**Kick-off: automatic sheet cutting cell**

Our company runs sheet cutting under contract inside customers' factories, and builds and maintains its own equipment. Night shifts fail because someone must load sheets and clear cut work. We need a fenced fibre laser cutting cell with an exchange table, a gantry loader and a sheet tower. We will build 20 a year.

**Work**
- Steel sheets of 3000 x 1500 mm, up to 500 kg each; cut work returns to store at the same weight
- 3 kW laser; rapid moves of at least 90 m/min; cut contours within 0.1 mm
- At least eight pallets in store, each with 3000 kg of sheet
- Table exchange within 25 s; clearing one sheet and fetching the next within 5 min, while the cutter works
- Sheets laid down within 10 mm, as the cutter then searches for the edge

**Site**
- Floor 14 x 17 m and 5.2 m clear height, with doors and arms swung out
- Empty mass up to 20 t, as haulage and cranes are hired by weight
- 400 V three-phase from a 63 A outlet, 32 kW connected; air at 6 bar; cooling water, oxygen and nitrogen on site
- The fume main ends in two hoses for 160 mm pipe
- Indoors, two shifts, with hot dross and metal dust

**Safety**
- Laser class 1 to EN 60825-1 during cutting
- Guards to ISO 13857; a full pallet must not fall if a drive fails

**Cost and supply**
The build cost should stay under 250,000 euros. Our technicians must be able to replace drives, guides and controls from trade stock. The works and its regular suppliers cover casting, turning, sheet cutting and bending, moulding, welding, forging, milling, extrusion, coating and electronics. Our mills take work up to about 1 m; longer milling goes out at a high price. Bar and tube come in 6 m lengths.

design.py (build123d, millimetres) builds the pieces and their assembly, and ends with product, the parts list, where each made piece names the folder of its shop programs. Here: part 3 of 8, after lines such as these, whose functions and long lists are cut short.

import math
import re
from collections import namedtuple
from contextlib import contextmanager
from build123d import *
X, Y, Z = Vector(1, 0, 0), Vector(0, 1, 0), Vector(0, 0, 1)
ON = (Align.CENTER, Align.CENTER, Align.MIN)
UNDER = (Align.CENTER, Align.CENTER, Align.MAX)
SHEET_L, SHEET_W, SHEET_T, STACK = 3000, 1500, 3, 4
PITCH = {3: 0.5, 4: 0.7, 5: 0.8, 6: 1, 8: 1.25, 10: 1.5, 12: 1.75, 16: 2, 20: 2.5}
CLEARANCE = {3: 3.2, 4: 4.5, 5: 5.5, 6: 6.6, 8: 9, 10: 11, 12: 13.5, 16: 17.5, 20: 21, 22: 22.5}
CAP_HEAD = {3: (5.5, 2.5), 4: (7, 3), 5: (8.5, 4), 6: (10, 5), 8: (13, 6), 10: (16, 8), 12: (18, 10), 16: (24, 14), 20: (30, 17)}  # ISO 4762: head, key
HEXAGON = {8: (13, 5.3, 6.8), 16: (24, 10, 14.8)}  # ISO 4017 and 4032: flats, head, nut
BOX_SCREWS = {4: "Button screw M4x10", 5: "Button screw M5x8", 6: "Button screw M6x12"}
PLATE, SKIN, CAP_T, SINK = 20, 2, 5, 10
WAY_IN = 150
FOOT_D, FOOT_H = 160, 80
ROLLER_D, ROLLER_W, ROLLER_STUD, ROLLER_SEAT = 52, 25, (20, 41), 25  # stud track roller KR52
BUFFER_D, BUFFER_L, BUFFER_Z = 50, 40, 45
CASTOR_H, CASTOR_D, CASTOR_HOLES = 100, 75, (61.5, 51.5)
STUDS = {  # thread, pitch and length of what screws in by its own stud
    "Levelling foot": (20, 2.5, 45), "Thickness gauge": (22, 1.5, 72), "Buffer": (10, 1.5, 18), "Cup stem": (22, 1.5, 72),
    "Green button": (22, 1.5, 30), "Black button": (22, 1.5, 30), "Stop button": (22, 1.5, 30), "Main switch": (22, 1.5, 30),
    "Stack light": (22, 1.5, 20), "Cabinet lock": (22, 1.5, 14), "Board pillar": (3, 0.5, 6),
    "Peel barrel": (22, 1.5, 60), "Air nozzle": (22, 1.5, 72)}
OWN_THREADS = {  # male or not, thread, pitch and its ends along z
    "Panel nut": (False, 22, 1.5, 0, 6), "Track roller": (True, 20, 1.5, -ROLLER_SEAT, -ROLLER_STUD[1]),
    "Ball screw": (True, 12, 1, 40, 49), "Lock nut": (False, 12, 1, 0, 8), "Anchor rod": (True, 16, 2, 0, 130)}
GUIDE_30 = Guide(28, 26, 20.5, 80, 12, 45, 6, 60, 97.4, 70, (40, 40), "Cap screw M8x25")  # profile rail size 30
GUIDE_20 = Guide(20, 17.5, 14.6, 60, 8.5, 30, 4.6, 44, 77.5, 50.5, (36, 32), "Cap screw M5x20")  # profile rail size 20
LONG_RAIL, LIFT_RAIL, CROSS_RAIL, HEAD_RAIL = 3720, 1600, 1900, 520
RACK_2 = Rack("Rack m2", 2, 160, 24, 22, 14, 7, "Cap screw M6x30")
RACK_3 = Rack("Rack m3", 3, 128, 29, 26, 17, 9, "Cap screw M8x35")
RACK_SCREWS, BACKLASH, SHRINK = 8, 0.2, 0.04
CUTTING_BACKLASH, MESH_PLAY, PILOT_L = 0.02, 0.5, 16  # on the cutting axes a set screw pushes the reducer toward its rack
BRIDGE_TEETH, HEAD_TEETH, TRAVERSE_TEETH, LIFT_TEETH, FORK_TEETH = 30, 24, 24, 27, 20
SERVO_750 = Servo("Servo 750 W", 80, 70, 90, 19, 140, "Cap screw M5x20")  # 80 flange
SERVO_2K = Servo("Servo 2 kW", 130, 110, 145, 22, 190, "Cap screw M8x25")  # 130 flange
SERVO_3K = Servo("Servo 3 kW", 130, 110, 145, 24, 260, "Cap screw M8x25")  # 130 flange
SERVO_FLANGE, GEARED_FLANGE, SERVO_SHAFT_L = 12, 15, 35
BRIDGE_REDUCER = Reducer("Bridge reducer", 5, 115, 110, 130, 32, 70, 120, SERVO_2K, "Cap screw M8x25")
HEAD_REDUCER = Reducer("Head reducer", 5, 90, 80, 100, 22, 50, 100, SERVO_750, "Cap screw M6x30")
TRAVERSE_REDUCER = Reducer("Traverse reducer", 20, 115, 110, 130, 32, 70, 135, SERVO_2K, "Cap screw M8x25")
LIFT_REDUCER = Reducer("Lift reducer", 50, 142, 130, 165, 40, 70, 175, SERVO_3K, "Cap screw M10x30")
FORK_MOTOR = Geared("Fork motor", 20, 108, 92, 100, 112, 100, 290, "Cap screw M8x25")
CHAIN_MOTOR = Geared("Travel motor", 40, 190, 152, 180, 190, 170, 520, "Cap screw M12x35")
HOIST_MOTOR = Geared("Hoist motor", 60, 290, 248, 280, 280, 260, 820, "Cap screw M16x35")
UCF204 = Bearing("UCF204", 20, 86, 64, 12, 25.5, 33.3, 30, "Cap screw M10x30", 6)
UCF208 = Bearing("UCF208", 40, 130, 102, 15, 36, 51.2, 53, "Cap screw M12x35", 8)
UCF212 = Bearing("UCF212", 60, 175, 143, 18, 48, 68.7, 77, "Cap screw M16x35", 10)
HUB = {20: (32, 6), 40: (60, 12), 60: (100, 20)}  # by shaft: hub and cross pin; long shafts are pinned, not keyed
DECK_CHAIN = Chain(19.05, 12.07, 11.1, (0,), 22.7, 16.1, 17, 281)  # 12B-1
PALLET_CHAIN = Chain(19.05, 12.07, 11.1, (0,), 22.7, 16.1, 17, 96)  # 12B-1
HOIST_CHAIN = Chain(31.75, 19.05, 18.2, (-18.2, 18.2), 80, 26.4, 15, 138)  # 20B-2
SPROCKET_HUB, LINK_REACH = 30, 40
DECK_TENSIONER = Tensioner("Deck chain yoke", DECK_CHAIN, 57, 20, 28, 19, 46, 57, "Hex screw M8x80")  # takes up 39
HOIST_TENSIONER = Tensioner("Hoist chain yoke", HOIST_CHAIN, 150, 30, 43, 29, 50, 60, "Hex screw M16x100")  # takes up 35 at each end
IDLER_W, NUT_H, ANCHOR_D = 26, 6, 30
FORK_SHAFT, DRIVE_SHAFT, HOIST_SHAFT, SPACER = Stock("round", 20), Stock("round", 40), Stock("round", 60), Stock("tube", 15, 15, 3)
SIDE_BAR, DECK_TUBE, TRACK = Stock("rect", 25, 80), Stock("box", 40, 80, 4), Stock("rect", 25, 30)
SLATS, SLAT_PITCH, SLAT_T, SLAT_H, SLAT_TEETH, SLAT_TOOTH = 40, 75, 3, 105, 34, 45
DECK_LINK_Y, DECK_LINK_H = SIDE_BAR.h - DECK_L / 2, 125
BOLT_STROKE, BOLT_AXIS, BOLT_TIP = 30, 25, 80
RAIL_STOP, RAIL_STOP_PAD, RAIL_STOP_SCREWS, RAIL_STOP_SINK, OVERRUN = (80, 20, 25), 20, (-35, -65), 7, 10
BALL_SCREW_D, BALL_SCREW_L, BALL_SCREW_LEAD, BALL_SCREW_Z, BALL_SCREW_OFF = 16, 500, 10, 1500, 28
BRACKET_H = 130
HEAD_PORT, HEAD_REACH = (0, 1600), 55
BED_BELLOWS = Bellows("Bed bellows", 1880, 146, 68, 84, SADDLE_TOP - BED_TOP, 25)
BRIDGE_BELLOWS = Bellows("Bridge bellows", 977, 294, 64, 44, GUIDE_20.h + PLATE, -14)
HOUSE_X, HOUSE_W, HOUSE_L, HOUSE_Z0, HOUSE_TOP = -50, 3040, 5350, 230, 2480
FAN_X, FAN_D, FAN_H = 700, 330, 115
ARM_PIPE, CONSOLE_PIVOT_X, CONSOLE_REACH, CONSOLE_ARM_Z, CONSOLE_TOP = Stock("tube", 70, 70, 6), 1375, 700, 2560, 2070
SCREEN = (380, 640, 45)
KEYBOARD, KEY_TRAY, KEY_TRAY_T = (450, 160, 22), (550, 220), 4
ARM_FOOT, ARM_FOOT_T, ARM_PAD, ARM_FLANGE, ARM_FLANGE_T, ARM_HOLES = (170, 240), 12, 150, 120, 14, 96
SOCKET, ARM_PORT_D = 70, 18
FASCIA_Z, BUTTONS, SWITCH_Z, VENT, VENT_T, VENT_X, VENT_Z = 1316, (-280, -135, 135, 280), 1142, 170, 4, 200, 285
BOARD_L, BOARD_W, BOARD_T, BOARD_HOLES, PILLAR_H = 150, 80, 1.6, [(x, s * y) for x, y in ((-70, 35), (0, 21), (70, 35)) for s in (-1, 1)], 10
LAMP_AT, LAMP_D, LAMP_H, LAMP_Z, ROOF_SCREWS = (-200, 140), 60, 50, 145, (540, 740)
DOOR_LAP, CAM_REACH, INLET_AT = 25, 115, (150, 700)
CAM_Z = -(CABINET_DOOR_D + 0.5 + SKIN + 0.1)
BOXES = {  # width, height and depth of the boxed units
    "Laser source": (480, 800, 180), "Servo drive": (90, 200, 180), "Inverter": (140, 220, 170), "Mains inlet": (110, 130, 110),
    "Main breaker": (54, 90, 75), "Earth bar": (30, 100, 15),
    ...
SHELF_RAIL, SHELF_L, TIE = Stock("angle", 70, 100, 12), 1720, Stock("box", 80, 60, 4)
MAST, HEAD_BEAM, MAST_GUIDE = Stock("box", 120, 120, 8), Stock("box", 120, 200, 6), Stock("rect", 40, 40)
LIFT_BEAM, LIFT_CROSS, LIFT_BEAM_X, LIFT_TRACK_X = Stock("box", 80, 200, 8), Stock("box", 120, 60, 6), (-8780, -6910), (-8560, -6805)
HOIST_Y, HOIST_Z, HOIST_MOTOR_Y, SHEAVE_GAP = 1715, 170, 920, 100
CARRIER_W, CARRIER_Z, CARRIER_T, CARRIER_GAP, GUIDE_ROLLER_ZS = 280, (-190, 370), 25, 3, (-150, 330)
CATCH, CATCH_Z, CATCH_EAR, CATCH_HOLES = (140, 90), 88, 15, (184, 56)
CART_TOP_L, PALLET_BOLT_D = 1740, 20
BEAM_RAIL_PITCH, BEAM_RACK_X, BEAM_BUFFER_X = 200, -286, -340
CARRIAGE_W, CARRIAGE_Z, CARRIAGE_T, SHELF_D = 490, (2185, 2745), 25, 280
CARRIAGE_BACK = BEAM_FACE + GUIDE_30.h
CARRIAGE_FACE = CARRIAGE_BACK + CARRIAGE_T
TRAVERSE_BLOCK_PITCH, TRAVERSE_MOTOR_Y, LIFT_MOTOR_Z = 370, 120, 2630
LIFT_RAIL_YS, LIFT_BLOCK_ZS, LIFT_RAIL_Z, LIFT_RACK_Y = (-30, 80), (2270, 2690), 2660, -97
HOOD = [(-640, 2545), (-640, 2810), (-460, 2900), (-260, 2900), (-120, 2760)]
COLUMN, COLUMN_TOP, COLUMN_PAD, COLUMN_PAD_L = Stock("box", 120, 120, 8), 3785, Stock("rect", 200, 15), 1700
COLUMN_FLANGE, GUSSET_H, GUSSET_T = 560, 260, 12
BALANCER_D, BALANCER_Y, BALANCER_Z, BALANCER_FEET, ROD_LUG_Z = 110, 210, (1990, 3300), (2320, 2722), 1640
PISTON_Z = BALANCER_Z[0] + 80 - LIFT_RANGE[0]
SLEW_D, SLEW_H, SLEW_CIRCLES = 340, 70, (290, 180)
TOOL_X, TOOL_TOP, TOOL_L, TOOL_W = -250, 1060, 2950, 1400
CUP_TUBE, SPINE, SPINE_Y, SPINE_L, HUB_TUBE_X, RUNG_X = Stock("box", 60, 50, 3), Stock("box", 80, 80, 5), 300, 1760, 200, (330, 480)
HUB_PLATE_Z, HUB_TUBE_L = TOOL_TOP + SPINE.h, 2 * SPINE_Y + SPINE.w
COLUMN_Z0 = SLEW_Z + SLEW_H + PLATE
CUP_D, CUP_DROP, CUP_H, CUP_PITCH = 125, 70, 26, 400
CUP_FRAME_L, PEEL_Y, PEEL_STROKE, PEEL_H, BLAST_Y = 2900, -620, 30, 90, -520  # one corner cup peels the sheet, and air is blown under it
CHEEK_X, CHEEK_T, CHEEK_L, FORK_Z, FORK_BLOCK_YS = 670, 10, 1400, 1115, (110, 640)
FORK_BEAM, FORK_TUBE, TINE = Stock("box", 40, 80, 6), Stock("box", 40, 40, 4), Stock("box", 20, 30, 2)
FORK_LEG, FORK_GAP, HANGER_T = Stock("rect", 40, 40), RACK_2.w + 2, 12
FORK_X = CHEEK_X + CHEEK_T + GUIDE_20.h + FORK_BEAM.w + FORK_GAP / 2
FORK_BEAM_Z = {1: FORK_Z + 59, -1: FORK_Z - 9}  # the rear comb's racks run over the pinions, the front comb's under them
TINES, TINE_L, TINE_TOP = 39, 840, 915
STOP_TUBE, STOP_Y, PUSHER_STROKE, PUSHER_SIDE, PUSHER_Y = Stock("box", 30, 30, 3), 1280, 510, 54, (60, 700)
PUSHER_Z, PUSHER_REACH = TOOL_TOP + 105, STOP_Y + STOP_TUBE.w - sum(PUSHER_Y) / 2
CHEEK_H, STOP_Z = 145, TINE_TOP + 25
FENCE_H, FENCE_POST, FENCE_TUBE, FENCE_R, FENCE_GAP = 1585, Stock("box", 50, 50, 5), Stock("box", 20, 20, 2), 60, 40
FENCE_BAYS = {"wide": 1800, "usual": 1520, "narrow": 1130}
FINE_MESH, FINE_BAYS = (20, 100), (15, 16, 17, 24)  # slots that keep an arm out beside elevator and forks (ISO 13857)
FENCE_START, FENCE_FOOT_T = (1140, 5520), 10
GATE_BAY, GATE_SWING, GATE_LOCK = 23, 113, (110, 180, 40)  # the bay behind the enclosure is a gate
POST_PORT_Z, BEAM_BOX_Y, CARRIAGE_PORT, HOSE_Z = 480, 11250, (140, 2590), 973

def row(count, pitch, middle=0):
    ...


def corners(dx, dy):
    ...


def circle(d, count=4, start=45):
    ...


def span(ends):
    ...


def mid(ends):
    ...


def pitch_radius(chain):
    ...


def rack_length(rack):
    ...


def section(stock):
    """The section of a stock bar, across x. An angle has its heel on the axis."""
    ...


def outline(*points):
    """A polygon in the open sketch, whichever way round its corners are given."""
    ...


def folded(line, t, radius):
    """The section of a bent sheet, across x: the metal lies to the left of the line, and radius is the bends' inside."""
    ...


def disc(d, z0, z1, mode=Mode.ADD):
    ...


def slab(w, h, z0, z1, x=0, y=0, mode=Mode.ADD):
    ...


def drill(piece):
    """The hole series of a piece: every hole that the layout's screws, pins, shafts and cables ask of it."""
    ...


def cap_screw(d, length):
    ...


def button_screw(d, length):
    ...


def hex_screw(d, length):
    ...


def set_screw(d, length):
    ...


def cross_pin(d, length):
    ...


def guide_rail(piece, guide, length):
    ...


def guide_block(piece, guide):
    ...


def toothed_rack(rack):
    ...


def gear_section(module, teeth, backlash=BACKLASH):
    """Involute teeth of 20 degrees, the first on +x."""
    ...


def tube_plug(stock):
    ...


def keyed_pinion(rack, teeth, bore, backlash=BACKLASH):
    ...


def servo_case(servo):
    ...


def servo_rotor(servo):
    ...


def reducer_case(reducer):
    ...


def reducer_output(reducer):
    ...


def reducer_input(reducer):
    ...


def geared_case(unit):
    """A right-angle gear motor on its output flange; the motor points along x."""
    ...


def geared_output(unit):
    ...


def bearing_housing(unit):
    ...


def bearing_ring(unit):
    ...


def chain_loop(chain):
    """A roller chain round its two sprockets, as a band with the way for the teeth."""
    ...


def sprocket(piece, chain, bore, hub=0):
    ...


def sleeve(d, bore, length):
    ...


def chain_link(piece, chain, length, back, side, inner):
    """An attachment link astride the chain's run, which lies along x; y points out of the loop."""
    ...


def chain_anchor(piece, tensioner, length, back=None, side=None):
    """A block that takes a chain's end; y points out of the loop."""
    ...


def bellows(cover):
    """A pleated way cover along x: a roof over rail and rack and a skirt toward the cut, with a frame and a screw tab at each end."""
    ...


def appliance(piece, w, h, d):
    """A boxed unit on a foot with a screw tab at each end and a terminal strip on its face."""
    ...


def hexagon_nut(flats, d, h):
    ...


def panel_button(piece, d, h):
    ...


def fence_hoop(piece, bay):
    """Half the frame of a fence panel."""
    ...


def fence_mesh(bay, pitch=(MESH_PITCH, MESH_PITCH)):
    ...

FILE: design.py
def make_carriage_plate():
    with BuildPart() as part:
        with BuildSketch():
            RectangleRounded(span(CARRIAGE_Z), CARRIAGE_W, 6)
            with Locations((LIFT_MOTOR_Z - mid(CARRIAGE_Z), LIFT_RACK_Y - LIFT_TEETH * RACK_3.module / 2)):
                Circle(LIFT_REDUCER.pilot / 2, mode=Mode.SUBTRACT)
            with Locations((CARRIAGE_PORT[1] - mid(CARRIAGE_Z), CARRIAGE_PORT[0])):
                Circle(30, mode=Mode.SUBTRACT)
        extrude(amount=CARRIAGE_T)
        drill("Carriage plate")
    return part.part


def make_carriage_shelf():
    with BuildPart() as part:
        with BuildSketch():
            RectangleRounded(CARRIAGE_W, SHELF_D, 3)
            with Locations((TRAVERSE_MOTOR_Y, CARRIAGE_BACK - SHELF_D / 2 - BEAM_RACK_X + TRAVERSE_TEETH * RACK_3.module / 2)):
                Circle(TRAVERSE_REDUCER.pilot / 2, mode=Mode.SUBTRACT)
        extrude(amount=CARRIAGE_T)
        drill("Carriage shelf")
    return part.part


def make_hood():
    with BuildPart() as part:
        extrude(folded(HOOD[::-1], SKIN, 3), amount=CARRIAGE_W / 2, both=True)
    return part.part


def make_hood_side():
    with BuildPart() as part:
        with BuildSketch():
            outline(*HOOD, (HOOD[-1][0], HOOD[0][1]))
        extrude(amount=SKIN)
        drill("Hood side")
    return part.part


def make_column():
    with BuildPart() as part:
        extrude(section(COLUMN), amount=(COLUMN_TOP - COLUMN_Z0) / 2, both=True)
        drill("Column")
    return part.part


def make_column_cap():
    with BuildPart() as part:
        with BuildSketch():
            RectangleRounded(COLUMN.w, COLUMN.h, 2 * COLUMN.wall)
        extrude(amount=CAP_T)
    return part.part


def make_column_pad():
    with BuildPart() as part:
        extrude(section(COLUMN_PAD), amount=COLUMN_PAD_L / 2, both=True)
        drill("Column pad")
    return part.part


def make_column_flange():
    with BuildPart() as part:
        with BuildSketch():
            RectangleRounded(COLUMN_FLANGE, COLUMN_FLANGE, 15)
            Circle(45, mode=Mode.SUBTRACT)
        extrude(amount=PLATE)
        drill("Column flange")
    return part.part


def make_column_gusset():
    with BuildPart() as part:
        with BuildSketch():
            outline((0, 0), (300, 0), (300, 15), (15, GUSSET_H), (0, GUSSET_H))
        extrude(amount=GUSSET_T)
    return part.part


def make_rod_lug():
    with BuildPart() as part:
        with BuildSketch() as sketch:
            Rectangle(80, BALANCER_Y + 30 - COLUMN.w / 2, align=(Align.CENTER, Align.MIN))
            fillet(sketch.vertices().group_by(Axis.Y)[-1], 25)
        extrude(amount=PLATE)
        drill("Rod lug")
    return part.part


# ======== Tool


def make_tool_spine():
    with BuildPart() as part:
        extrude(section(SPINE), amount=SPINE_L / 2, both=True)
        drill("Tool spine")
    return part.part


def make_tool_hub_tube():
    with BuildPart() as part:
        extrude(section(SPINE), amount=HUB_TUBE_L / 2, both=True)
        drill("Tool hub tube")
    return part.part


def make_tool_hub_plate():
    with BuildPart() as part:
        with BuildSketch():
            RectangleRounded(2 * HUB_TUBE_X + SPINE.w, 2 * HUB_TUBE_X + SPINE.w, 15)
            Circle(45, mode=Mode.SUBTRACT)
        extrude(amount=PLATE)
        drill("Tool hub plate")
    return part.part


def make_cup_rung():
    with BuildPart() as part:
        extrude(section(CUP_TUBE), amount=(2 * SPINE_Y - SPINE.w) / 2, both=True)
        drill("Cup rung")
    return part.part


def make_tool_strut():
    with BuildPart() as part:
        extrude(section(CUP_TUBE), amount=(TOOL_W / 2 - CUP_TUBE.w - SPINE_Y - SPINE.w / 2) / 2, both=True)
    return part.part


def make_cup_rail():
    with BuildPart() as part:
        extrude(section(CUP_TUBE), amount=(CUP_FRAME_L - 2 * CUP_TUBE.w) / 2, both=True)
        drill("Cup rail")
    return part.part


def make_cup_end_tube():
    with BuildPart() as part:
        extrude(section(CUP_TUBE), amount=TOOL_W / 2, both=True)
        drill("Cup end tube")
    return part.part


def make_motor_cheek():
    # One plate serves both sides: it takes the fork motor or the shaft's bearing
    with BuildPart() as part:
        with BuildSketch():
            Rectangle(CHEEK_L, CHEEK_H, align=(Align.CENTER, Align.MIN))
        extrude(amount=CHEEK_T)
        drill("Motor cheek")
    return part.part


def make_outer_cheek():
    with BuildPart() as part:
        with BuildSketch():
            Rectangle(CHEEK_L, CHEEK_H, align=(Align.CENTER, Align.MIN))
        extrude(amount=CHEEK_T)
        drill("Outer cheek")
    return part.part


def make_fork_beam_left():
    with BuildPart() as part:
        extrude(section(FORK_BEAM), amount=CROSS_RAIL / 2, both=True)
        drill("Fork beam left")
    return part.part


def make_fork_beam_right():
    with BuildPart() as part:
        extrude(section(FORK_BEAM), amount=CROSS_RAIL / 2, both=True)
        drill("Fork beam right")
    return part.part


def make_fork_leg_rear():
    with BuildPart() as part:
        extrude(section(FORK_LEG), amount=(FORK_BEAM_Z[1] - FORK_BEAM.h / 2 - TINE_TOP - FORK_TUBE.h) / 2, both=True)
    return part.part


def make_fork_leg_front():
    with BuildPart() as part:
        extrude(section(FORK_LEG), amount=(FORK_BEAM_Z[-1] - FORK_BEAM.h / 2 - TINE_TOP - FORK_TUBE.h) / 2, both=True)
    return part.part


def make_comb_bar():
    with BuildPart() as part:
        extrude(section(FORK_TUBE), amount=TOOL_L / 2, both=True)
    return part.part


def make_tine():
    with BuildPart() as part:
        extrude(section(TINE), amount=TINE_L / 2, both=True)
    return part.part


def make_stop_bar():
    with BuildPart() as part:
        extrude(section(STOP_TUBE), amount=TOOL_L / 2, both=True)
    return part.part


def make_stop_comb():
    with BuildPart() as part:
        with BuildSketch():
            Rectangle(TINES * SLAT_PITCH / 3, 55, align=(Align.CENTER, Align.MIN))
            with GridLocations(SLAT_PITCH, 1, TINES // 3, 1):
                Rectangle(TINE.w + 10, 40, mode=Mode.SUBTRACT)
        extrude(amount=4)
    return part.part


def make_stop_hanger():
    with BuildPart() as part:
        with BuildSketch():
            RectangleRounded(50, PUSHER_Z + 25 - STOP_Z + STOP_TUBE.h / 2, 4, align=(Align.CENTER, Align.MIN))
        extrude(amount=HANGER_T)
        drill("Stop hanger")
    return part.part


# ======== Bought: guides, racks and drives


def make_long_rail():
    return guide_rail("Long rail", GUIDE_30, LONG_RAIL)


def make_lift_rail():
    return guide_rail("Lift rail", GUIDE_30, LIFT_RAIL)


def make_block_30():
    return guide_block("Block 30", GUIDE_30)


def make_cross_rail():
    return guide_rail("Cross rail", GUIDE_20, CROSS_RAIL)


def make_head_rail():
    return guide_rail("Head rail", GUIDE_20, HEAD_RAIL)


def make_block_20():
    return guide_block("Block 20", GUIDE_20)


def make_rail_stop():
    # It is screwed down beside a rail, and its pad faces +x
    length, w, h = RAIL_STOP
    with BuildPart() as part:
        slab(length - RAIL_STOP_PAD, w, 0, h, x=-(length + RAIL_STOP_PAD) / 2)
        slab(RAIL_STOP_PAD, w - 1, 1, h, x=-RAIL_STOP_PAD / 2)
        drill("Rail stop")
    return part.part


def make_bed_bellows():
    return bellows(BED_BELLOWS)


def make_bridge_bellows():
    return bellows(BRIDGE_BELLOWS)


def make_rack_m2():
    return toothed_rack(RACK_2)


def make_rack_m3():
    return toothed_rack(RACK_3)


def make_bridge_pinion():
    return keyed_pinion(RACK_2, BRIDGE_TEETH, BRIDGE_REDUCER.shaft, CUTTING_BACKLASH)


def make_head_pinion():
    return keyed_pinion(RACK_2, HEAD_TEETH, HEAD_REDUCER.shaft, CUTTING_BACKLASH)


def make_traverse_pinion():
    return keyed_pinion(RACK_3, TRAVERSE_TEETH, TRAVERSE_REDUCER.shaft)


def make_lift_pinion():
    return keyed_pinion(RACK_3, LIFT_TEETH, LIFT_REDUCER.shaft)


def make_fork_pinion():
    with BuildPart() as part:
        extrude(gear_section(RACK_2.module, FORK_TEETH), amount=RACK_2.w / 2 - 1, both=True)
        disc(HUB[20][0], 0, 40)
        Hole(FORK_SHAFT.w / 2)
        drill("Fork pinion")
    return part.part


def make_fork_shaft():
    with BuildPart() as part:
        extrude(section(FORK_SHAFT), amount=(2 * FORK_X + RACK_2.w - 2) / 2, both=True)
        drill("Fork shaft")
    return part.part


def make_servo_750_w_case():
    return servo_case(SERVO_750)


def make_servo_750_w_rotor():
    return servo_rotor(SERVO_750)


def make_servo_2_kw_case():
    return servo_case(SERVO_2K)


def make_servo_2_kw_rotor():
    return servo_rotor(SERVO_2K)


def make_servo_3_kw_case():
    return servo_case(SERVO_3K)


def make_servo_3_kw_rotor():
    return servo_rotor(SERVO_3K)


def make_bridge_reducer_case():
    return reducer_case(BRIDGE_REDUCER)


def make_bridge_reducer_output():
    return reducer_output(BRIDGE_REDUCER)


def make_bridge_reducer_input():
    return reducer_input(BRIDGE_REDUCER)


def make_head_reducer_case():
    return reducer_case(HEAD_REDUCER)


def make_head_reducer_output():
    return reducer_output(HEAD_REDUCER)


def make_head_reducer_input():
    return reducer_input(HEAD_REDUCER)


def make_traverse_reducer_case():
    return reducer_case(TRAVERSE_REDUCER)


def make_traverse_reducer_output():
    return reducer_output(TRAVERSE_REDUCER)


def make_traverse_reducer_input():
    return reducer_input(TRAVERSE_REDUCER)


def make_lift_reducer_case():
    return reducer_case(LIFT_REDUCER)


def make_lift_reducer_output():
    return reducer_output(LIFT_REDUCER)


def make_lift_reducer_input():
    return reducer_input(LIFT_REDUCER)


def make_fork_motor_case():
    return geared_case(FORK_MOTOR)


def make_fork_motor_output():
    return geared_output(FORK_MOTOR)


def make_travel_motor_case():
    return geared_case(CHAIN_MOTOR)


def make_travel_motor_output():
    return geared_output(CHAIN_MOTOR)


def make_hoist_motor_case():
    return geared_case(HOIST_MOTOR)


def make_hoist_motor_output():
    return geared_output(HOIST_MOTOR)


def make_ucf204_housing():
    return bearing_housing(UCF204)


def make_ucf204_ring():
    return bearing_ring(UCF204)


def make_ucf208_housing():
    return bearing_housing(UCF208)


def make_ucf208_ring():
    return bearing_ring(UCF208)


def make_ucf212_housing():
    return bearing_housing(UCF212)


def make_ucf212_ring():
    return bearing_ring(UCF212)


def make_ball_screw():
    with BuildPart() as part:
        disc(BALL_SCREW_D, -BALL_SCREW_L, 0)
        disc(12, 0, OWN_THREADS["Ball screw"][-1])
        disc(10, 0, 70)  # BK12 end: the lock nut passes over the coupling's seat
    return part.part


def make_ball_nut():
    with BuildPart() as part:
        disc(48, 0, 10)
        slab(48, 40, 0, 10, mode=Mode.INTERSECT)
        disc(28, -47, 0)
        Hole(BALL_SCREW_D / 2 + 0.05)
        drill("Ball nut")
    return part.part


def make_screw_bracket():
    with BuildPart() as part:
        slab(60, 2 * BALL_SCREW_OFF, 0, BRACKET_H)
        slab(100, 12, 0, BRACKET_H - 20, y=BALL_SCREW_OFF - 6)
        slab(SERVO_750.side, SERVO_750.side, BRACKET_H, BRACKET_H + 14)
        slab(44, 50, 40, BRACKET_H, y=-4, mode=Mode.SUBTRACT)
        disc(44, BRACKET_H, BRACKET_H + 14, Mode.SUBTRACT)
        disc(SERVO_750.pilot, BRACKET_H + 9, BRACKET_H + 14, Mode.SUBTRACT)
        disc(20.1, 0, 40, Mode.SUBTRACT)
        drill("Screw bracket")
    return part.part


def make_screw_bearing_ring():
    return sleeve(20, 12, 40)


def make_lock_nut():
    return hexagon_nut(17, 12, 8)


def make_coupling():
    with BuildPart() as part:
        disc(38, 50, BRACKET_H)
        disc(10, 50, 72, Mode.SUBTRACT)
        disc(SERVO_750.shaft, 72, BRACKET_H, Mode.SUBTRACT)
    return part.part


def make_slew_housing():
    with BuildPart() as part:
        disc(SLEW_D, 6, SLEW_H)
        with Locations((0, SLEW_D / 2 + 15, 38)):
            Cylinder(30, 280, rotation=(0, 90, 0))  # worm
        slab(200, 60, 8, 68, x=-240, y=SLEW_D / 2 + 15)  # servo with its first stage
        disc(240.2, 0, SLEW_H - 12, Mode.SUBTRACT)
        Hole(60)
        drill("Slew housing")
    return part.part


def make_slew_ring():
    with BuildPart() as part:
        disc(240, 0, SLEW_H - 12.1)
        Hole(60)
        drill("Slew ring")
    return part.part


def make_balancer_barrel():
    with BuildPart() as part:
        disc(BALANCER_D, BALANCER_Z[0] + 30, BALANCER_Z[1] - 30)
        for z in BALANCER_FEET:
            disc(BALANCER_D + 14, z - 18, z + 18)
            slab(-CARRIAGE_FACE, 66, z - 18, z + 18, x=CARRIAGE_FACE / 2)
        disc(100, *BALANCER_Z, Mode.SUBTRACT)
        drill("Balancer barrel")
    return part.part


def make_balancer_cap():
    with BuildPart() as part:
        disc(BALANCER_D + 6, 0, 30)
        disc(100, -25, 0)
        Hole(12.55)
    return part.part


def make_balancer_rod():
    with BuildPart() as part:
        disc(25, ROD_LUG_Z, PISTON_Z)
        disc(99.8, PISTON_Z, PISTON_Z + 40)
        drill("Balancer rod")
    return part.part

def make_pusher_barrel():
    with BuildPart() as part:
        slab(span(PUSHER_Y), PUSHER_SIDE, 0, PUSHER_SIDE)
        with Locations((0, 0, PUSHER_SIDE / 2)):
            Cylinder(20, PUSHER_STROKE + 32, rotation=(0, 90, 0), mode=Mode.SUBTRACT)
            Cylinder(8.05, span(PUSHER_Y) / 2, rotation=(0, 90, 0), align=ON, mode=Mode.SUBTRACT)
        drill("Pusher barrel")
    return part.part


def make_pusher_rod():
    with BuildPart() as part:
        with Locations((PUSHER_STROKE / 2, 0, PUSHER_SIDE / 2)):
            Cylinder(19.9, 30, rotation=(0, 90, 0))
            Cylinder(8, PUSHER_REACH - PUSHER_STROKE / 2, rotation=(0, 90, 0), align=ON)
        drill("Pusher rod")
    return part.part


# ======== Bought: chains and rollers


def make_deck_chain():
    return chain_loop(DECK_CHAIN)


def make_deck_link():
    with BuildPart() as part:
        reach = LINK_REACH + SIDE_BAR.w + PLATE
        add(chain_anchor("Deck link", DECK_TENSIONER, DECK_TENSIONER.link_l, side=reach))
        slab(DECK_TENSIONER.link_l, DECK_LINK_H, -reach, PLATE - reach, y=-DECK_LINK_H / 2)
        drill("Deck link")
    return part.part


def make_deck_chain_yoke():
    return chain_anchor("Deck chain yoke", DECK_TENSIONER, DECK_TENSIONER.yoke_l)


def make_upper_deck_link():
    with BuildPart() as part:
        with BuildSketch():
            back, length = DECK_CHAIN.plate / 2 + 0.05, DECK_TENSIONER.link_l
            outline((0, back), (length, back), (length, 25), (PLATE, 60), (PLATE, 150), (0, 150))
        extrude(amount=DECK_CHAIN.width / 2, both=True)
        drill("Upper deck link")
    return part.part


def make_pallet_chain():
    return chain_loop(PALLET_CHAIN)


def make_dog_link():
    return chain_link("Dog link", PALLET_CHAIN, 44, 20, LINK_REACH, 20)


def make_chain_sprocket():
    return sprocket("Chain sprocket", PALLET_CHAIN, 40, HUB[40][0])


def make_chain_idler():
    return sprocket("Chain idler", PALLET_CHAIN, 28.1)


def make_chain_idler_ring():
    return sleeve(28, 16.2, IDLER_W)


def make_hoist_chain():
    return chain_loop(HOIST_CHAIN)


def make_hoist_link():
    return chain_anchor("Hoist link", HOIST_TENSIONER, HOIST_TENSIONER.link_l, back=CARRIER_W / 2 - PLATE - pitch_radius(HOIST_CHAIN))


def make_hoist_chain_yoke():
    return chain_anchor("Hoist chain yoke", HOIST_TENSIONER, HOIST_TENSIONER.yoke_l)


def make_hoist_sprocket():
    return sprocket("Hoist sprocket", HOIST_CHAIN, 60, HUB[60][0])


def make_hoist_idler():
    return sprocket("Hoist idler", HOIST_CHAIN, 50.1)


def make_hoist_idler_ring():
    return sleeve(50, 20.2, SHEAVE_GAP)


def make_safety_gear():
    # Its sprung wedges grip the mast guide whenever its coil is off
    with BuildPart() as part:
        slab(*CATCH, -43, MAST_GUIDE.h - 1)
        slab(CATCH_HOLES[0] + 36, CATCH[1], 0, CATCH_EAR)
        slab(MAST_GUIDE.w + 3, CATCH[1], 0, MAST_GUIDE.h, mode=Mode.SUBTRACT)
        drill("Safety gear")
    return part.part


def make_track_roller():
    with BuildPart() as part:
        disc(ROLLER_D, 1, ROLLER_W)
        disc(32, 0, 1)
        disc(ROLLER_STUD[0], -ROLLER_STUD[1], 0)
        with BuildSketch(Plane.XY.offset(ROLLER_W)):
            RegularPolygon(5, 6, major_radius=False)
        extrude(amount=-6, mode=Mode.SUBTRACT)
    return part.part


def make_buffer():
    with BuildPart() as part:
        disc(BUFFER_D, 0, BUFFER_L)
        chamfer(part.edges().sort_by(Axis.Z)[-1], 4)
        disc(10, -STUDS["Buffer"][2], 0)
    return part.part


def make_levelling_foot():
    with BuildPart() as part:
        with BuildSketch(Plane.XZ):
            stud = STUDS["Levelling foot"][2]
            outline((0, -stud), (10, -stud), (10, 35), (35, 35), (FOOT_D / 2, FOOT_H - 22), (FOOT_D / 2, FOOT_H), (0, FOOT_H))
        revolve(axis=Axis.Z)
        with BuildSketch():
            RegularPolygon(15, 6, major_radius=False)
        extrude(amount=16)
    return part.part


def make_anchor_rod():
    with BuildPart() as part:
        disc(16, *OWN_THREADS["Anchor rod"][3:])
    return part.part


def make_castor_fork():
    with BuildPart() as part:
        slab(77, 67, 0, 3)
        disc(50, 3, 14)
        with BuildSketch(Plane.XZ):
            outline((-22, 14), (22, 14), (42, 60), (36, 72), (22, 72))
        extrude(amount=20, both=True)
        slab(120, 33, 18, CASTOR_H, mode=Mode.SUBTRACT)
        with Locations((30, 0, CASTOR_H - CASTOR_D / 2)):
            Cylinder(4, 36, rotation=(90, 0, 0))
        drill("Castor fork")
    return part.part


def make_castor_wheel():
    with BuildPart() as part:
        with Locations((30, 0, CASTOR_H - CASTOR_D / 2)):
            Cylinder(CASTOR_D / 2, 32, rotation=(90, 0, 0))
            Cylinder(4.03, 32, rotation=(90, 0, 0), mode=Mode.SUBTRACT)
    return part.part


# ======== Bought: cutting, vacuum and controls


def make_cutting_head():
    with BuildPart() as part:
        with BuildSketch(Plane.XZ):
            outline((0, 0), (3, 0), (14, 18), (16, 40), (38, 110), (38, 380), (20, 390), (20, 450), (0, 450))
        revolve(axis=Axis.Z)
        slab(90, 2 * HEAD_REACH - 10, 130, 320)
        slab(130, 10, 185, 275, y=HEAD_REACH - 5)
        drill("Cutting head")
    return part.part


def make_cup_stem():
    with BuildPart() as part:
        disc(22, -STUDS["Cup stem"][2], 0)
        with BuildSketch():
            RegularPolygon(15, 6, major_radius=False)
        extrude(amount=7)
        disc(16, 0, CUP_DROP - CUP_H + 12)
        Hole(3)
    return part.part


def make_cup():
    with BuildPart() as part:
        with BuildSketch(Plane.XZ), Locations((0, CUP_DROP - CUP_H)):
            outline((8, 0), (24, 0), (26, 8), (CUP_D / 2, CUP_H - 3), (CUP_D / 2, CUP_H), (CUP_D / 2 - 8, CUP_H), (24, 16), (8, 16))
        revolve(axis=Axis.Z)
    return part.part


def make_peel_barrel():
    with BuildPart() as part:
        disc(50, 0, PEEL_H)
        disc(22, -STUDS["Peel barrel"][2], 0)
        disc(40, 15, 35 + PEEL_STROKE, Mode.SUBTRACT)
        Hole(8.05)
    return part.part


def make_peel_rod():
    with BuildPart() as part:
        disc(16, CUP_H - CUP_TUBE.h - CUP_DROP - 12, PEEL_H + 10)
        disc(39.8, 15, 35)
        Hole(3)
    return part.part


def make_air_nozzle():
    with BuildPart() as part:
        disc(22, -STUDS["Air nozzle"][2], 0)
        disc(30, 0, 30)
        with Locations((0, 0, 20)):
            Cylinder(6, 108, rotation=(0, 90, 0), align=ON)
        slab(16, 47, 10, CUP_DROP - 4, x=108)
    return part.part


def make_panel_nut():
    return hexagon_nut(27, 22, NUT_H)


def make_roof_fan():
    with BuildPart() as part:
        disc(FAN_D, 0, FAN_H)
        disc(FAN_D + 50, 0, 3)
        disc(FAN_D - 24, 0, FAN_H, Mode.SUBTRACT)
        disc(110, 25, FAN_H)
        disc(FAN_D - 10, 0, SKIN)  # this lip and the disc over it trap the light
        disc(220, 0, SKIN, Mode.SUBTRACT)
        disc(256, 35, 35 + SKIN)
        with Locations((0, 0, FAN_H / 2)), PolarLocations(FAN_D / 2, 1, -65):
            Box(8, 16, FAN_H)  # the shell's lock seam
        with Locations((0, 0, FAN_H - 4)), PolarLocations(0, 3, angular_range=180):
            Box(FAN_D - 12, 8, 6)
        with Locations((0, 0, 60)), PolarLocations(95, 5):
            Box(95, 85, 3, rotation=(25, 0, 0))
        with Locations((0, 0, 45)), PolarLocations(FAN_D / 2 + 10, 1, 200):
            Box(36, 70, 60)  # terminal box
        drill("Roof fan")
    return part.part


def make_arm_base():
    with BuildPart() as part:
        slab(ARM_FLANGE, ARM_FLANGE, 0, ARM_FLANGE_T)
        fillet(part.edges().filter_by(Axis.Z), 10)
        disc(70, 0, 24)
        disc(50, 24, 36)
        Hole(7.5)
        drill("Arm base")
    return part.part


def make_arm_swivel():
    with BuildPart() as part:
        rise = CONSOLE_ARM_Z - HOUSE_TOP - ARM_FOOT_T
        disc(90, 24.1, rise + 44)
        with Locations((0, 0, rise)):
            Cylinder(41, SOCKET + 50, rotation=(0, 90, 0), align=ON)
            Cylinder(25, SOCKET, rotation=(0, 90, 0), align=ON, mode=Mode.SUBTRACT)
        with Locations((SOCKET, 0, rise)):
            Cylinder(ARM_PIPE.w / 2 + 0.05, 50, rotation=(0, 90, 0), align=ON, mode=Mode.SUBTRACT)
        disc(50.2, 0, rise + 30, Mode.SUBTRACT)
        drill("Arm swivel")
    return part.part


def make_arm_elbow():
    with BuildPart() as part:
        with BuildLine(Plane.XZ) as path:
            FilletPolyline((-SOCKET - 50, 0), (0, 0), (0, -SOCKET - 50), radius=SOCKET - 5)
        with BuildSketch(Plane.YZ.offset(-SOCKET - 50)):
            Circle(41)
            Circle(28, mode=Mode.SUBTRACT)
        sweep(path=path.line)
        disc(ARM_PIPE.w + 0.1, -SOCKET - 50, -SOCKET, Mode.SUBTRACT)
        with Locations((-SOCKET, 0, 0)):
            Cylinder(ARM_PIPE.w / 2 + 0.05, 50, rotation=(0, -90, 0), align=ON, mode=Mode.SUBTRACT)
        drill("Arm elbow")
    return part.part


def make_screen():
    with BuildPart() as part:
        slab(*SCREEN[:2], 0, SCREEN[2])
        fillet(part.edges().filter_by(Axis.Z), 10)
        slab(SCREEN[0] - 24, SCREEN[1] - 24, SCREEN[2] - 1, SCREEN[2], mode=Mode.SUBTRACT)
        drill("Screen")
    return part.part


def make_keyboard():
    with BuildPart() as part:
        slab(*KEYBOARD[:2], 0, KEYBOARD[2] - 4)
        with Locations((0, 0, KEYBOARD[2] - 4)), GridLocations(28, 28, 15, 5):
            Box(23, 23, 4, align=ON)
        drill("Keyboard")
    return part.part


def make_green_button():
    return panel_button("Green button", 32, 12)


def make_black_button():
    return panel_button("Black button", 32, 12)


def make_stop_button():
    return panel_button("Stop button", 40, 34)


def make_stop_station():
    with BuildPart() as part:
        w, h, d = BOXES["Stop station"]
        add(appliance("Stop station", w, h, d))
        disc(29, d - 1, d + 20)
        disc(40, d + 20, d + 32)
    return part.part


def make_main_switch():
    with BuildPart() as part:
        disc(22, -STUDS["Main switch"][2], 0)
        disc(86, 0, 18)
        slab(16, 76, 18, 42)
    return part.part


def make_switch_block():
    with BuildPart() as part:
        slab(70, 90, -90, -12)
        disc(22, -STUDS["Main switch"][2], 0, Mode.SUBTRACT)
    return part.part


def make_stack_light():
    with BuildPart() as part:
        disc(22, -STUDS["Stack light"][2], LAMP_Z)
        disc(64, 0, 12)
        disc(LAMP_D, LAMP_Z - 30, LAMP_Z)
    return part.part


def make_green_lamp():
    with BuildPart() as part:
        disc(LAMP_D, 0, LAMP_H)
    return part.part


def make_amber_lamp():
    with BuildPart() as part:
        disc(LAMP_D, 0, LAMP_H)
    return part.part


def make_red_lamp():
    with BuildPart() as part:
        disc(LAMP_D, 0, LAMP_H)
    return part.part


def make_sounder():
    with BuildPart() as part:
        disc(LAMP_D, 0, 85)
        fillet(part.edges().sort_by(Axis.Z)[-1], 20)
    return part.part


def make_cabinet_lock():
    with BuildPart() as part:
        slab(34, 185, 0, 8)
        fillet(part.edges().filter_by(Axis.Z), 10)
        disc(22, -STUDS["Cabinet lock"][2], 0)
        Hole(6.05)
    return part.part


def make_lock_lever():
    with BuildPart() as part:
        slab(22, 150, 8.1, 20)
        fillet(part.edges().filter_by(Axis.Z), 8)
        disc(12, CAM_Z, 9)
        slab(8, 8, CAM_Z - 3, CAM_Z)
        drill("Lock lever")
    return part.part


def make_lock_cam():
    with BuildPart() as part:
        slab(CAM_REACH + 15, 30, CAM_Z - 6, CAM_Z, x=(15 - CAM_REACH) / 2)
        chamfer(part.edges().filter_by(Axis.X).group_by(Axis.Z)[-1], 3)  # ramps that draw the door in
        slab(8.05, 8.05, CAM_Z - 3, CAM_Z, mode=Mode.SUBTRACT)
        drill("Lock cam")
    return part.part


def make_hinge_pin_half():
    with BuildPart() as part:
        disc(13, -50, 0)
        slab(9, 6, -50, 0, x=-4.5)
        disc(8, 0, 35)
    return part.part


def make_hinge_eye_half():
    with BuildPart() as part:
        disc(13, 0.1, 50)
        slab(6, 16, 0.1, 50, x=-1)
        disc(8.1, 0, 36, Mode.SUBTRACT)
    return part.part


def make_filter_fan():
    with BuildPart() as part:
        slab(VENT, VENT, 0, VENT_T)
        slab(VENT - 45, VENT - 45, -50, 0)
        disc(VENT - 52, -50, 2, Mode.SUBTRACT)
        with Locations((0, 0, 2)), GridLocations(1, 12, 1, 10):
            Box(VENT - 46, 6, VENT_T, align=ON, mode=Mode.SUBTRACT)
        drill("Filter fan")
    return part.part


def make_laser_source():
    return appliance("Laser source", *BOXES["Laser source"])


def make_servo_drive():
    return appliance("Servo drive", *BOXES["Servo drive"])


def make_inverter():
    return appliance("Inverter", *BOXES["Inverter"])


def make_mains_inlet():
    return appliance("Mains inlet", *BOXES["Mains inlet"])


def make_main_breaker():
    return appliance("Main breaker", *BOXES["Main breaker"])


def make_branch_breaker():
    return appliance("Branch breaker", *BOXES["Branch breaker"])


def make_control_breaker():
    return appliance("Control breaker", *BOXES["Control breaker"])


def make_earth_bar():
    return appliance("Earth bar", *BOXES["Earth bar"])


def make_feedback_unit():
    return appliance("Feedback unit", *BOXES["Feedback unit"])


def make_contactor():
    return appliance("Contactor", *BOXES["Contactor"])


def make_line_filter():
    return appliance("Line filter", *BOXES["Line filter"])


def make_power_supply():
    return appliance("Power supply", *BOXES["Power supply"])


def make_safety_relay():
    return appliance("Safety relay", *BOXES["Safety relay"])


def make_plc():
    return appliance("PLC", *BOXES["PLC"])


def make_height_controller():
    return appliance("Height controller", *BOXES["Height controller"])


def make_damper():
    return appliance("Damper", *BOXES["Damper"])


def make_field_box():
    return appliance("Field box", *BOXES["Field box"])


def make_tool_box():
    return appliance("Tool box", *BOXES["Tool box"])


def make_valve_block():
    return appliance("Valve block", *BOXES["Valve block"])


def make_dump_valve():
    return appliance("Dump valve", *BOXES["Dump valve"])


def make_balance_regulator():
    return appliance("Balance regulator", *BOXES["Balance regulator"])


def make_supply_panel():
    return appliance("Supply panel", *BOXES["Supply panel"])


def make_gas_valve():
    return appliance("Gas valve", *BOXES["Gas valve"])


def make_ejector():
    return appliance("Ejector", *BOXES["Ejector"])


def make_thickness_gauge():
    with BuildPart() as part:
        disc(22, -STUDS["Thickness gauge"][2], 20)
        disc(30, 0, 7)
        disc(42, 20, CUP_DROP)
    return part.part


def make_pallet_lock():
    with BuildPart() as part:
        slab(100, 60, 0, 2 * BOLT_AXIS, x=-20)
        slab(50, 104, 0, 8)
        with Locations((BOLT_TIP - BOLT_STROKE, 0, BOLT_AXIS)):
            Cylinder(PALLET_BOLT_D / 2 + 0.02, 100, rotation=(0, 90, 0), align=UNDER, mode=Mode.SUBTRACT)
        drill("Pallet lock")
    return part.part


def make_pallet_bolt():
    with BuildPart() as part:
        with Locations((BOLT_TIP, 0, BOLT_AXIS)):
            Cylinder(PALLET_BOLT_D / 2, 100, rotation=(0, 90, 0), align=UNDER)
        chamfer(part.edges().sort_by(Axis.X)[-1], 4)
    return part.part


def make_door_lock():
    return appliance("Door lock", *BOXES["Door lock"])


def make_limit_switch():
    return appliance("Limit switch", *BOXES["Limit switch"])


def make_height_sensor():
    return appliance("Height sensor", *BOXES["Height sensor"])


def make_area_scanner():
    return appliance("Area scanner", *BOXES["Area scanner"])


def make_sheet():
    with BuildPart() as part:
        slab(SHEET_L, SHEET_W, 0, SHEET_T)
    return part.part


# ======== Fence


def make_fence_foot():
    with BuildPart() as part:
        with BuildSketch():
            RectangleRounded(90, 90, 8)
            with GridLocations(68, 68, 2, 2):
                Circle(4.5, mode=Mode.SUBTRACT)
        extrude(amount=FENCE_FOOT_T)
    return part.part


def make_fence_post():
    with BuildPart() as part:
        extrude(section(FENCE_POST), amount=(FENCE_H - FENCE_FOOT_T - CAP_T) / 2, both=True)
        drill("Fence post")
    return part.part


def make_lock_post():
    with BuildPart() as part:
        extrude(section(FENCE_POST), amount=(FENCE_H - FENCE_FOOT_T - CAP_T) / 2, both=True)
        drill("Lock post")
    return part.part


def make_gate_hinge_pin():
    with BuildPart() as part:
        disc(16, -50, 0)
        slab(FENCE_GAP / 2, 8, -50, 0, x=FENCE_GAP / 4)
        disc(10, 0, 35)
    return part.part


def make_gate_hinge_eye():
    with BuildPart() as part:
        disc(16, 0.05, 50)
        slab(FENCE_GAP / 2, 8, 0.05, 50, x=-FENCE_GAP / 4)
        disc(10.1, 0, 36, Mode.SUBTRACT)
    return part.part


def make_gate_lock():
    with BuildPart() as part:
        slab(*GATE_LOCK[:2], 0, GATE_LOCK[2], x=(FENCE_POST.w - GATE_LOCK[0]) / 2)
        fillet(part.edges().filter_by(Axis.Z), 6)
        slab(FENCE_TUBE.w, 120, (FENCE_TUBE.h - FENCE_POST.h) / 2, 0, x=-FENCE_GAP - (FENCE_POST.w + FENCE_TUBE.w) / 2)  # magnet pole
        disc(40, GATE_LOCK[2], GATE_LOCK[2] + 20)
        drill("Gate lock")
    return part.part


def make_tube_plug_20x30():
    return tube_plug(TINE)


def make_tube_plug_30x30():
    return tube_plug(STOP_TUBE)


def make_tube_plug_40x40():
    return tube_plug(FORK_TUBE)


def make_tube_plug_40x80():
    return tube_plug(FORK_BEAM)


def make_tube_plug_60x50():
    return tube_plug(CUP_TUBE)


def make_tube_plug_80x60():
    return tube_plug(TIE)


def make_tube_plug_80x80():
    return tube_plug(SPINE)


def make_tube_plug_80x200():
    return tube_plug(LIFT_BEAM)


def make_fence_post_cap():
    with BuildPart() as part:
        with BuildSketch():
            RectangleRounded(FENCE_POST.w, FENCE_POST.h, 2 * FENCE_POST.wall)
        extrude(amount=CAP_T)
    return part.part


def make_fence_spacer():
    with BuildPart() as part:
        extrude(section(SPACER), amount=FENCE_GAP / 2, both=True)
    return part.part


def make_fence_hoop_wide():
    return fence_hoop("Fence hoop wide", FENCE_BAYS["wide"])


def make_fence_hoop_usual():
    return fence_hoop("Fence hoop usual", FENCE_BAYS["usual"])


def make_fence_hoop_narrow():
    return fence_hoop("Fence hoop narrow", FENCE_BAYS["narrow"])


def make_fence_mesh_wide():
    return fence_mesh(FENCE_BAYS["wide"])


def make_fence_mesh_usual():
    return fence_mesh(FENCE_BAYS["usual"])


def make_fence_mesh_narrow():
    return fence_mesh(FENCE_BAYS["narrow"])


def make_fine_mesh_usual():
    return fence_mesh(FENCE_BAYS["usual"], FINE_MESH)


# ======== Standard parts


def make_board_pillar():
    with BuildPart() as part:
        with BuildSketch():
            RegularPolygon(2.75, 6, major_radius=False)
        extrude(amount=PILLAR_H)
        disc(3, -STUDS["Board pillar"][2], 0)
        drill("Board pillar")
    return part.part


def make_nut_m6():
    return hexagon_nut(10, 6, 5.2)


def make_nut_m8():
    return hexagon_nut(HEXAGON[8][0], 8, HEXAGON[8][2])


def make_nut_m16():
    return hexagon_nut(HEXAGON[16][0], 16, HEXAGON[16][2])


def make_roller_nut():
    return hexagon_nut(30, 20, 10)


def make_button_screw_m4x10():
    return button_screw(4, 10)


def make_button_screw_m5x8():
    return button_screw(5, 8)


def make_button_screw_m6x12():
    return button_screw(6, 12)


def make_button_screw_m8x12():
    return button_screw(8, 12)


def make_cap_screw_m3x6():
    return cap_screw(3, 6)


def make_cap_screw_m5x16():
    return cap_screw(5, 16)


def make_cap_screw_m5x20():
    return cap_screw(5, 20)


def make_cap_screw_m5x50():
    return cap_screw(5, 50)


def make_cap_screw_m6x30():
    return cap_screw(6, 30)


def make_cap_screw_m8x25():
    return cap_screw(8, 25)


def make_cap_screw_m8x35():
    return cap_screw(8, 35)


def make_cap_screw_m10x30():
    return cap_screw(10, 30)


def make_cap_screw_m12x35():
    return cap_screw(12, 35)


def make_cap_screw_m16x35():
    return cap_screw(16, 35)


def make_cap_screw_m16x50():
    return cap_screw(16, 50)


def make_cap_screw_m20x140():
    return cap_screw(20, 140)


def make_hex_screw_m8x80():
    return hex_screw(8, 80)


def make_hex_screw_m16x100():
    return hex_screw(16, 100)


def make_cross_pin_6x32():
    return cross_pin(6, 32)


def make_cross_pin_12x60():
    return cross_pin(12, 60)


def make_cross_pin_20x100():
    return cross_pin(20, 100)


def make_set_screw_m6x6():
    return set_screw(6, 6)


def make_set_screw_m8x8():
    return set_screw(8, 8)


def make_set_screw_m10x10():
    return set_screw(10, 10)


# ======== Layout: where each copy stands, on which body, what joins it, and in which order it goes in
# Screws and nuts on drives, guides, rollers and moving links are set with medium threadlocker
# Rails and racks are shimmed true on the welded frames, which are too long to mill

Bore = namedtuple("Bore", "kind d pitch depth")
Drilled = namedtuple("Drilled", "kind d pitch at along depth through")
places, place_of, holes, earth_screws, fitted, slings = {}, {}, {}, {}, {}, []
bodies, joins, joints, couples, drives, stops, order, anchored = {"ground": []}, [], [], [], [], [], [], []
settings, step_lists = [("ground", Location())], [order]


def at(x=0, y=0, z=0, up=Z, along=None):
    """A place with its z along up and its x along along; an upright plate keeps its y upward."""
    if along is None:
        along = X if abs(up.Z) > 0.99 else Z.cross(up)
    return Location(Plane((x, y, z), x_dir=along, z_dir=up))


def way(place, local=Z):
    return (place * Pos(local)).position - place.position


def world(spot):
    return settings[-1][1] * spot


def listed(copies):
    return [copies] if isinstance(copies, str) else list(copies)


def numbers(vector):
    return [round(v, 4) + 0 for v in vector]


@contextmanager
def on(body=None, frame=Location()):
    settings.append((body or settings[-1][0], world(frame)))
    yield
    settings.pop()


def step(copies, come, travel):
    step_lists[-1].append({"put": list(copies), "from": numbers(come), "travel": travel})


@contextmanager
def aside(name, come=Z, travel=WAY_IN):
    """What is put inside is built on a bench first, and goes in as one."""
    step_lists.append([])
    yield
    steps = step_lists.pop()
    step_lists[-1].append({"group": name, "steps": steps})
    step(["@" + name], way(settings[-1][1], come), travel)


def copy_of(piece, spot, body=None):
    places.setdefault(piece, []).append(world(spot))
    copy = f"{piece}-{len(places[piece])}"
    place_of[copy] = world(spot)
    bodies.setdefault(body or settings[-1][0], []).append(copy)
    return copy


def body_of(copy):
    return next(name for name, copies in bodies.items() if copy in copies)


def join(copy, **joined):
    joins.extend([copy, other, how] for how, others in joined.items() for other in listed(others))


def put(piece, spots, come=None, travel=WAY_IN, body=None, **joined):
    """One step: a copy at each spot, coming along its own z unless told otherwise."""
    many = isinstance(spots, list)
    copies = [copy_of(piece, spot, body) for spot in (spots if many else [spots])]
    for copy in copies:
        join(copy, **joined)
    step(copies, way(place_of[copies[0]]) if come is None else way(settings[-1][1], come), travel)
    return copies if many else copies[0]


def unit(spot, *parts, come=None, travel=WAY_IN):
    """One step for the parts of a bought unit, each a piece or (piece, body)."""
    copies = [copy_of(listed(part)[0], spot, *listed(part)[1:]) for part in parts]
    step(copies, way(world(spot)) if come is None else way(settings[-1][1], come), travel)
    return copies


def anchor(piece, spots):
    copies = put(piece, spots, come=Z)
    anchored.extend(listed(copies))
    return copies


def bore(copies, mouth, d, depth, kind="clear", pitch=0):
    """Adds a hole, down the mouth's z, to the hole series of these copies' pieces."""
    for copy in listed(copies):
        local = place_of[copy].inverse() * world(mouth)
        axis = Vector(*[round(v, 12) + 0 for v in way(local)])
        top = local.position.dot(axis)
        key = (kind, d, pitch, tuple(round(v, 2) + 0 for v in local.position - axis * top), tuple(axis))
        ends = holes.setdefault(copy.rpartition("-")[0], {}).setdefault(key, [top, top - depth])
        ends[:] = max(ends[0], top), min(ends[1], top - depth)


def hole_series(piece):
    series = {}
    for (kind, d, pitch, foot, axis), (top, bottom) in holes.get(piece, {}).items():
        mouth = Plane(Vector(foot) + Vector(axis) * top, z_dir=axis).location
        series.setdefault(Bore(kind, d, pitch, round(top - bottom, 2)), []).append(mouth)
    return series


def holes_in(piece, shape):
    """The piece's holes, each from where it enters the metal."""
    found = {}
    for size, mouths in hole_series(piece).items():
        for mouth in map(Plane, mouths):
            along, walls = -mouth.z_dir, []
            for side in (mouth.x_dir, mouth.y_dir):
                start = mouth.origin + side * (size.d / 2 + 0.1)
                hits = sorted({round((point - start).dot(along), 3) for point, _ in shape.find_intersection_points(Axis(start, along))})
                walls += [(a, b) for a, b in zip(hits[::2], hits[1::2]) if a < size.depth and b > 0]
            top, bottom = max(0, min(a for a, _ in walls)) * (size.kind != "countersunk"), max(b for _, b in walls)
            hole = Drilled(*size[:3], mouth.origin + along * top, along, min(bottom, size.depth) - top, bottom <= size.depth + 0.01)
            found[size.d, *[round(v, 1) for v in hole.at + along * hole.depth / 2]] = hole
    return list(found.values())


def thread_of(piece):
    if piece in STUDS:
        return STUDS[piece]
    d, length = map(int, re.search(r"(\d+)x(\d+)", piece).groups())
    return d, PITCH[d], length


def screw(piece, face, points, through, into, sink=0):
    """Screws or studs that bear on the face: clearance holes in what they clamp, tapped holes in what takes them."""
    d, pitch, length = thread_of(piece)
    spots = [face * Pos(x, y) for x, y in points]
    for spot in spots:
        bore(through, spot, CLEARANCE[d], length)
        bore(into(world(spot).position) if callable(into) else into, spot, d, length + 2 * pitch, "tap", pitch)
        if sink:
            bore(listed(through)[0], spot * Pos(0, 0, sink), CAP_HEAD[d][0] + 1, sink, "sink")
    return put(piece, spots, travel=length + sink + 2)


def screw_round(piece, face, points, through, into, sink=0):
    """Screws that stand round a hub, and so go in one by one."""
    for point in points:
        screw(piece, face, [point], through, into, sink)


def come_by(*moves):
    """The last step takes this way out, in straight moves."""
    step_lists[-1][-1] = {"put": step_lists[-1][-1]["put"], "path": [numbers(way(settings[-1][1], move)) for move in moves]}


def stud(piece, spot, into):
    return screw(piece, spot, [(0, 0)], [], into)[0]


def panel_mount(piece, spot, panel, grip, *others):
    """A unit that stands in a 22 mm panel hole, with its nut behind."""
    bore(panel, spot, CLEARANCE[22], grip)
    copy = unit(spot, piece, *others, travel=STUDS[piece][2] + 5)[0]
    put("Panel nut", spot * at(z=-grip, up=-Z), travel=STUDS[piece][2] - grip + 2)
    return copy


def fit_box(piece, spot, into, d=5, moves=()):
    """An appliance on its two tabs."""
    copy = put(piece, spot, travel=20)
    if moves:
        come_by(*moves)
    screw(BOX_SCREWS[d], spot * Pos(0, 0, 3), [(0, y) for y in row(2, BOXES[piece][1] + 18)], copy, into)
    return copy


def pin(spot, shaft, hub, d):
    """A cross pin through hub and shaft, whose axis is the spot's z; it goes in along the spot's y."""
    across, pin_d = HUB[d]
    bore([shaft, hub], spot * at(y=across / 2, up=Y), pin_d, across, "ream")
    put(f"Cross pin {pin_d}x{across}", spot * at(y=-across / 2, up=Y), travel=across + 2, press=[shaft, hub])


def joint(name, kind, base, spot, reach=None, **more):
    """The body of that name moves on base along or about the spot's z."""
    joints.append({"name": name, "type": kind, "on": base, "moves": name, "at": numbers(world(spot).position),
                   "axis": numbers(way(world(spot))), **({"range": list(reach)} if reach else {}), **more})


def couple(follows, drive, ratio, between, **more):
    couples.append({"follows": follows, "drive": drive, "ratio": ratio, "between": between, **more})


def drive(name, motor, rated, peak, speed, brake=True):
    drives.append({"joint": name, "by": list(motor), "rated": rated, "peak": peak, "speed": speed, "brake": brake})


def fit_rail(piece, guide, length, spot, into):
    rail = put(piece, spot, travel=40)
    seat = spot * Pos(0, 0, guide.rail_h - guide.sink)
    screw(guide.screw, seat, [(x, 0) for x in row((length - 20) // guide.pitch + 1, guide.pitch)], rail, into, guide.sink)
    return rail


def fit_racks(rack, count, spot, into):
    """Racks end to end, with the pitch line on the spot's x."""
    copies = []
    for x in row(count, rack_length(rack)):
        copies.append(put(rack.piece, spot * Pos(x, 0), travel=40))
        points = [(u, -rack.hole) for u in row(RACK_SCREWS, rack_length(rack) / RACK_SCREWS, x)]
        screw(rack.screw, spot * Pos(0, 0, rack.w - rack.sink), points, copies[-1], into, rack.sink)
    return copies


def spot_of(copy):
    return settings[-1][1].inverse() * place_of[copy]


def screw_blocks(piece, guide, blocks, through, grip, sink=0):
    for block in blocks:
        screw(piece, spot_of(block) * Pos(0, 0, guide.h + grip - sink), corners(*guide.holes), through, block, sink)


def fit_servo(servo, spot, into, body):
    motor = unit(spot, servo.name + " case", (servo.name + " rotor", body), travel=60)
    screw(servo.screw, spot * Pos(0, 0, SERVO_FLANGE), circle(servo.circle), motor[0], into)
    joint(body, "hinge", settings[-1][0], spot)
    return motor


def rack_drive(name, axis, motion, reducer, pinion, radius, racks, point, plate, turn=0, edge=0):
    """Servo, planetary reducer and shrunk-on, keyed pinion on a plate; motion is the pinion's way along the rack.
    From the plate's edge, so far behind the axis, a set screw takes the play out of the mesh before the flange is tightened."""
    rack = min(racks, key=lambda copy: (spot_of(copy).position - Vector(point)).length)
    along = (spot_of(rack).inverse() * Pos(point)).position.X
    face = spot_of(rack) * Pos(along, radius, reducer.reach)
    meshed = face * Rot(0, 0, -90 - math.degrees(along / radius))
    slow, fast = name + " pinion", name + " rotor"
    with aside(name + " reducer", way(face), reducer.reach + 20):
        parts = [copy_of(reducer.name + " case", face), copy_of(reducer.name + " output", meshed, slow), copy_of(reducer.name + " input", face, fast)]
        step(parts, Z, WAY_IN)
        gear = put(pinion, meshed * Pos(0, 0, 2 - reducer.reach), come=-way(face), travel=40, body=slow, press=parts[1])
    if edge:
        bore(plate, face * at(0, edge, -PLATE / 2, Y), 8, edge - reducer.pilot / 2, "tap", PITCH[8])
        stud("Set screw M8x8", face * at(0, (reducer.pilot - 0.04) / 2 + 8, -PLATE / 2, Y), plate)
        come_by(30 * way(face, Y))
    screw_round(reducer.screw, face * Pos(0, 0, SERVO_FLANGE), circle(reducer.circle), parts[0], plate)
    joint(slow, "hinge", settings[-1][0], face)
    motor = fit_servo(reducer.servo, face * Pos(0, 0, reducer.length) * Rot(0, 0, turn), parts[0], fast)
    join(parts[2], clamp=motor[1])
    couple(slow, axis, -motion.dot(way(place_of[rack], X)) * math.degrees(1 / radius), [gear, rack], unit=True)
    couple(fast, slow, reducer.ratio, [parts[2], parts[1]], unit=True)
    return motor


def fit_rollers(face, points, into):
    """Track rollers in reamed holes, each with its nut behind."""
    spots = [face * Pos(*point) for point in points]
    for spot in spots:
        bore(into, spot, ROLLER_STUD[0], ROLLER_SEAT, "ream")
    rollers = put("Track roller", spots, travel=ROLLER_STUD[1] + 2)
    put("Roller nut", [spot * at(z=-ROLLER_SEAT, up=-Z) for spot in spots], travel=20)
    return rollers


def fit_gear_motor(motor, spot, into, body):
    parts = unit(spot, motor.name + " case", (motor.name + " output", body), travel=30)
    screw_round(motor.screw, spot * Pos(0, 0, GEARED_FLANGE), corners(motor.holes, motor.holes), parts[0], into)
    return parts


def bolt_bearing(bearing, housing, into):
    screw_round(bearing.screw, spot_of(housing) * Pos(0, 0, bearing.flange), corners(bearing.holes, bearing.holes), housing, into)


def fit_bearing(bearing, spot, into, body):
    housing, ring = unit(spot, bearing.name + " housing", (bearing.name + " ring", body), travel=30)
    bolt_bearing(bearing, housing, into)
    return ring


def lock_ring(bearing, ring):
    """The grub screw of a bearing's inner ring, run down on the shaft."""
    d = bearing.grub
    stud(f"Set screw M{d}x{d}", spot_of(ring) * at(0, bearing.bore / 2 + d, mid((bearing.hub, bearing.height + 2)), up=Y), ring)


def wind(piece, spot):
    copy = copy_of(piece, spot)
    step_lists[-1].append({"put": [copy], "in_place": "wound"})
    return copy


def fit_idler(piece, post, length, body):
    """An idler sprocket on the end of its stud."""
    spot = spot_of(post) * Pos(0, 0, length + IDLER_W / 2)
    wheel, _ = unit(spot, (piece, body), piece + " ring", come=Z, travel=250)
    stud("Cap screw M16x50", spot * Pos(0, 0, IDLER_W / 2), post)
    joint(body, "hinge", settings[-1][0], spot)
    return wheel
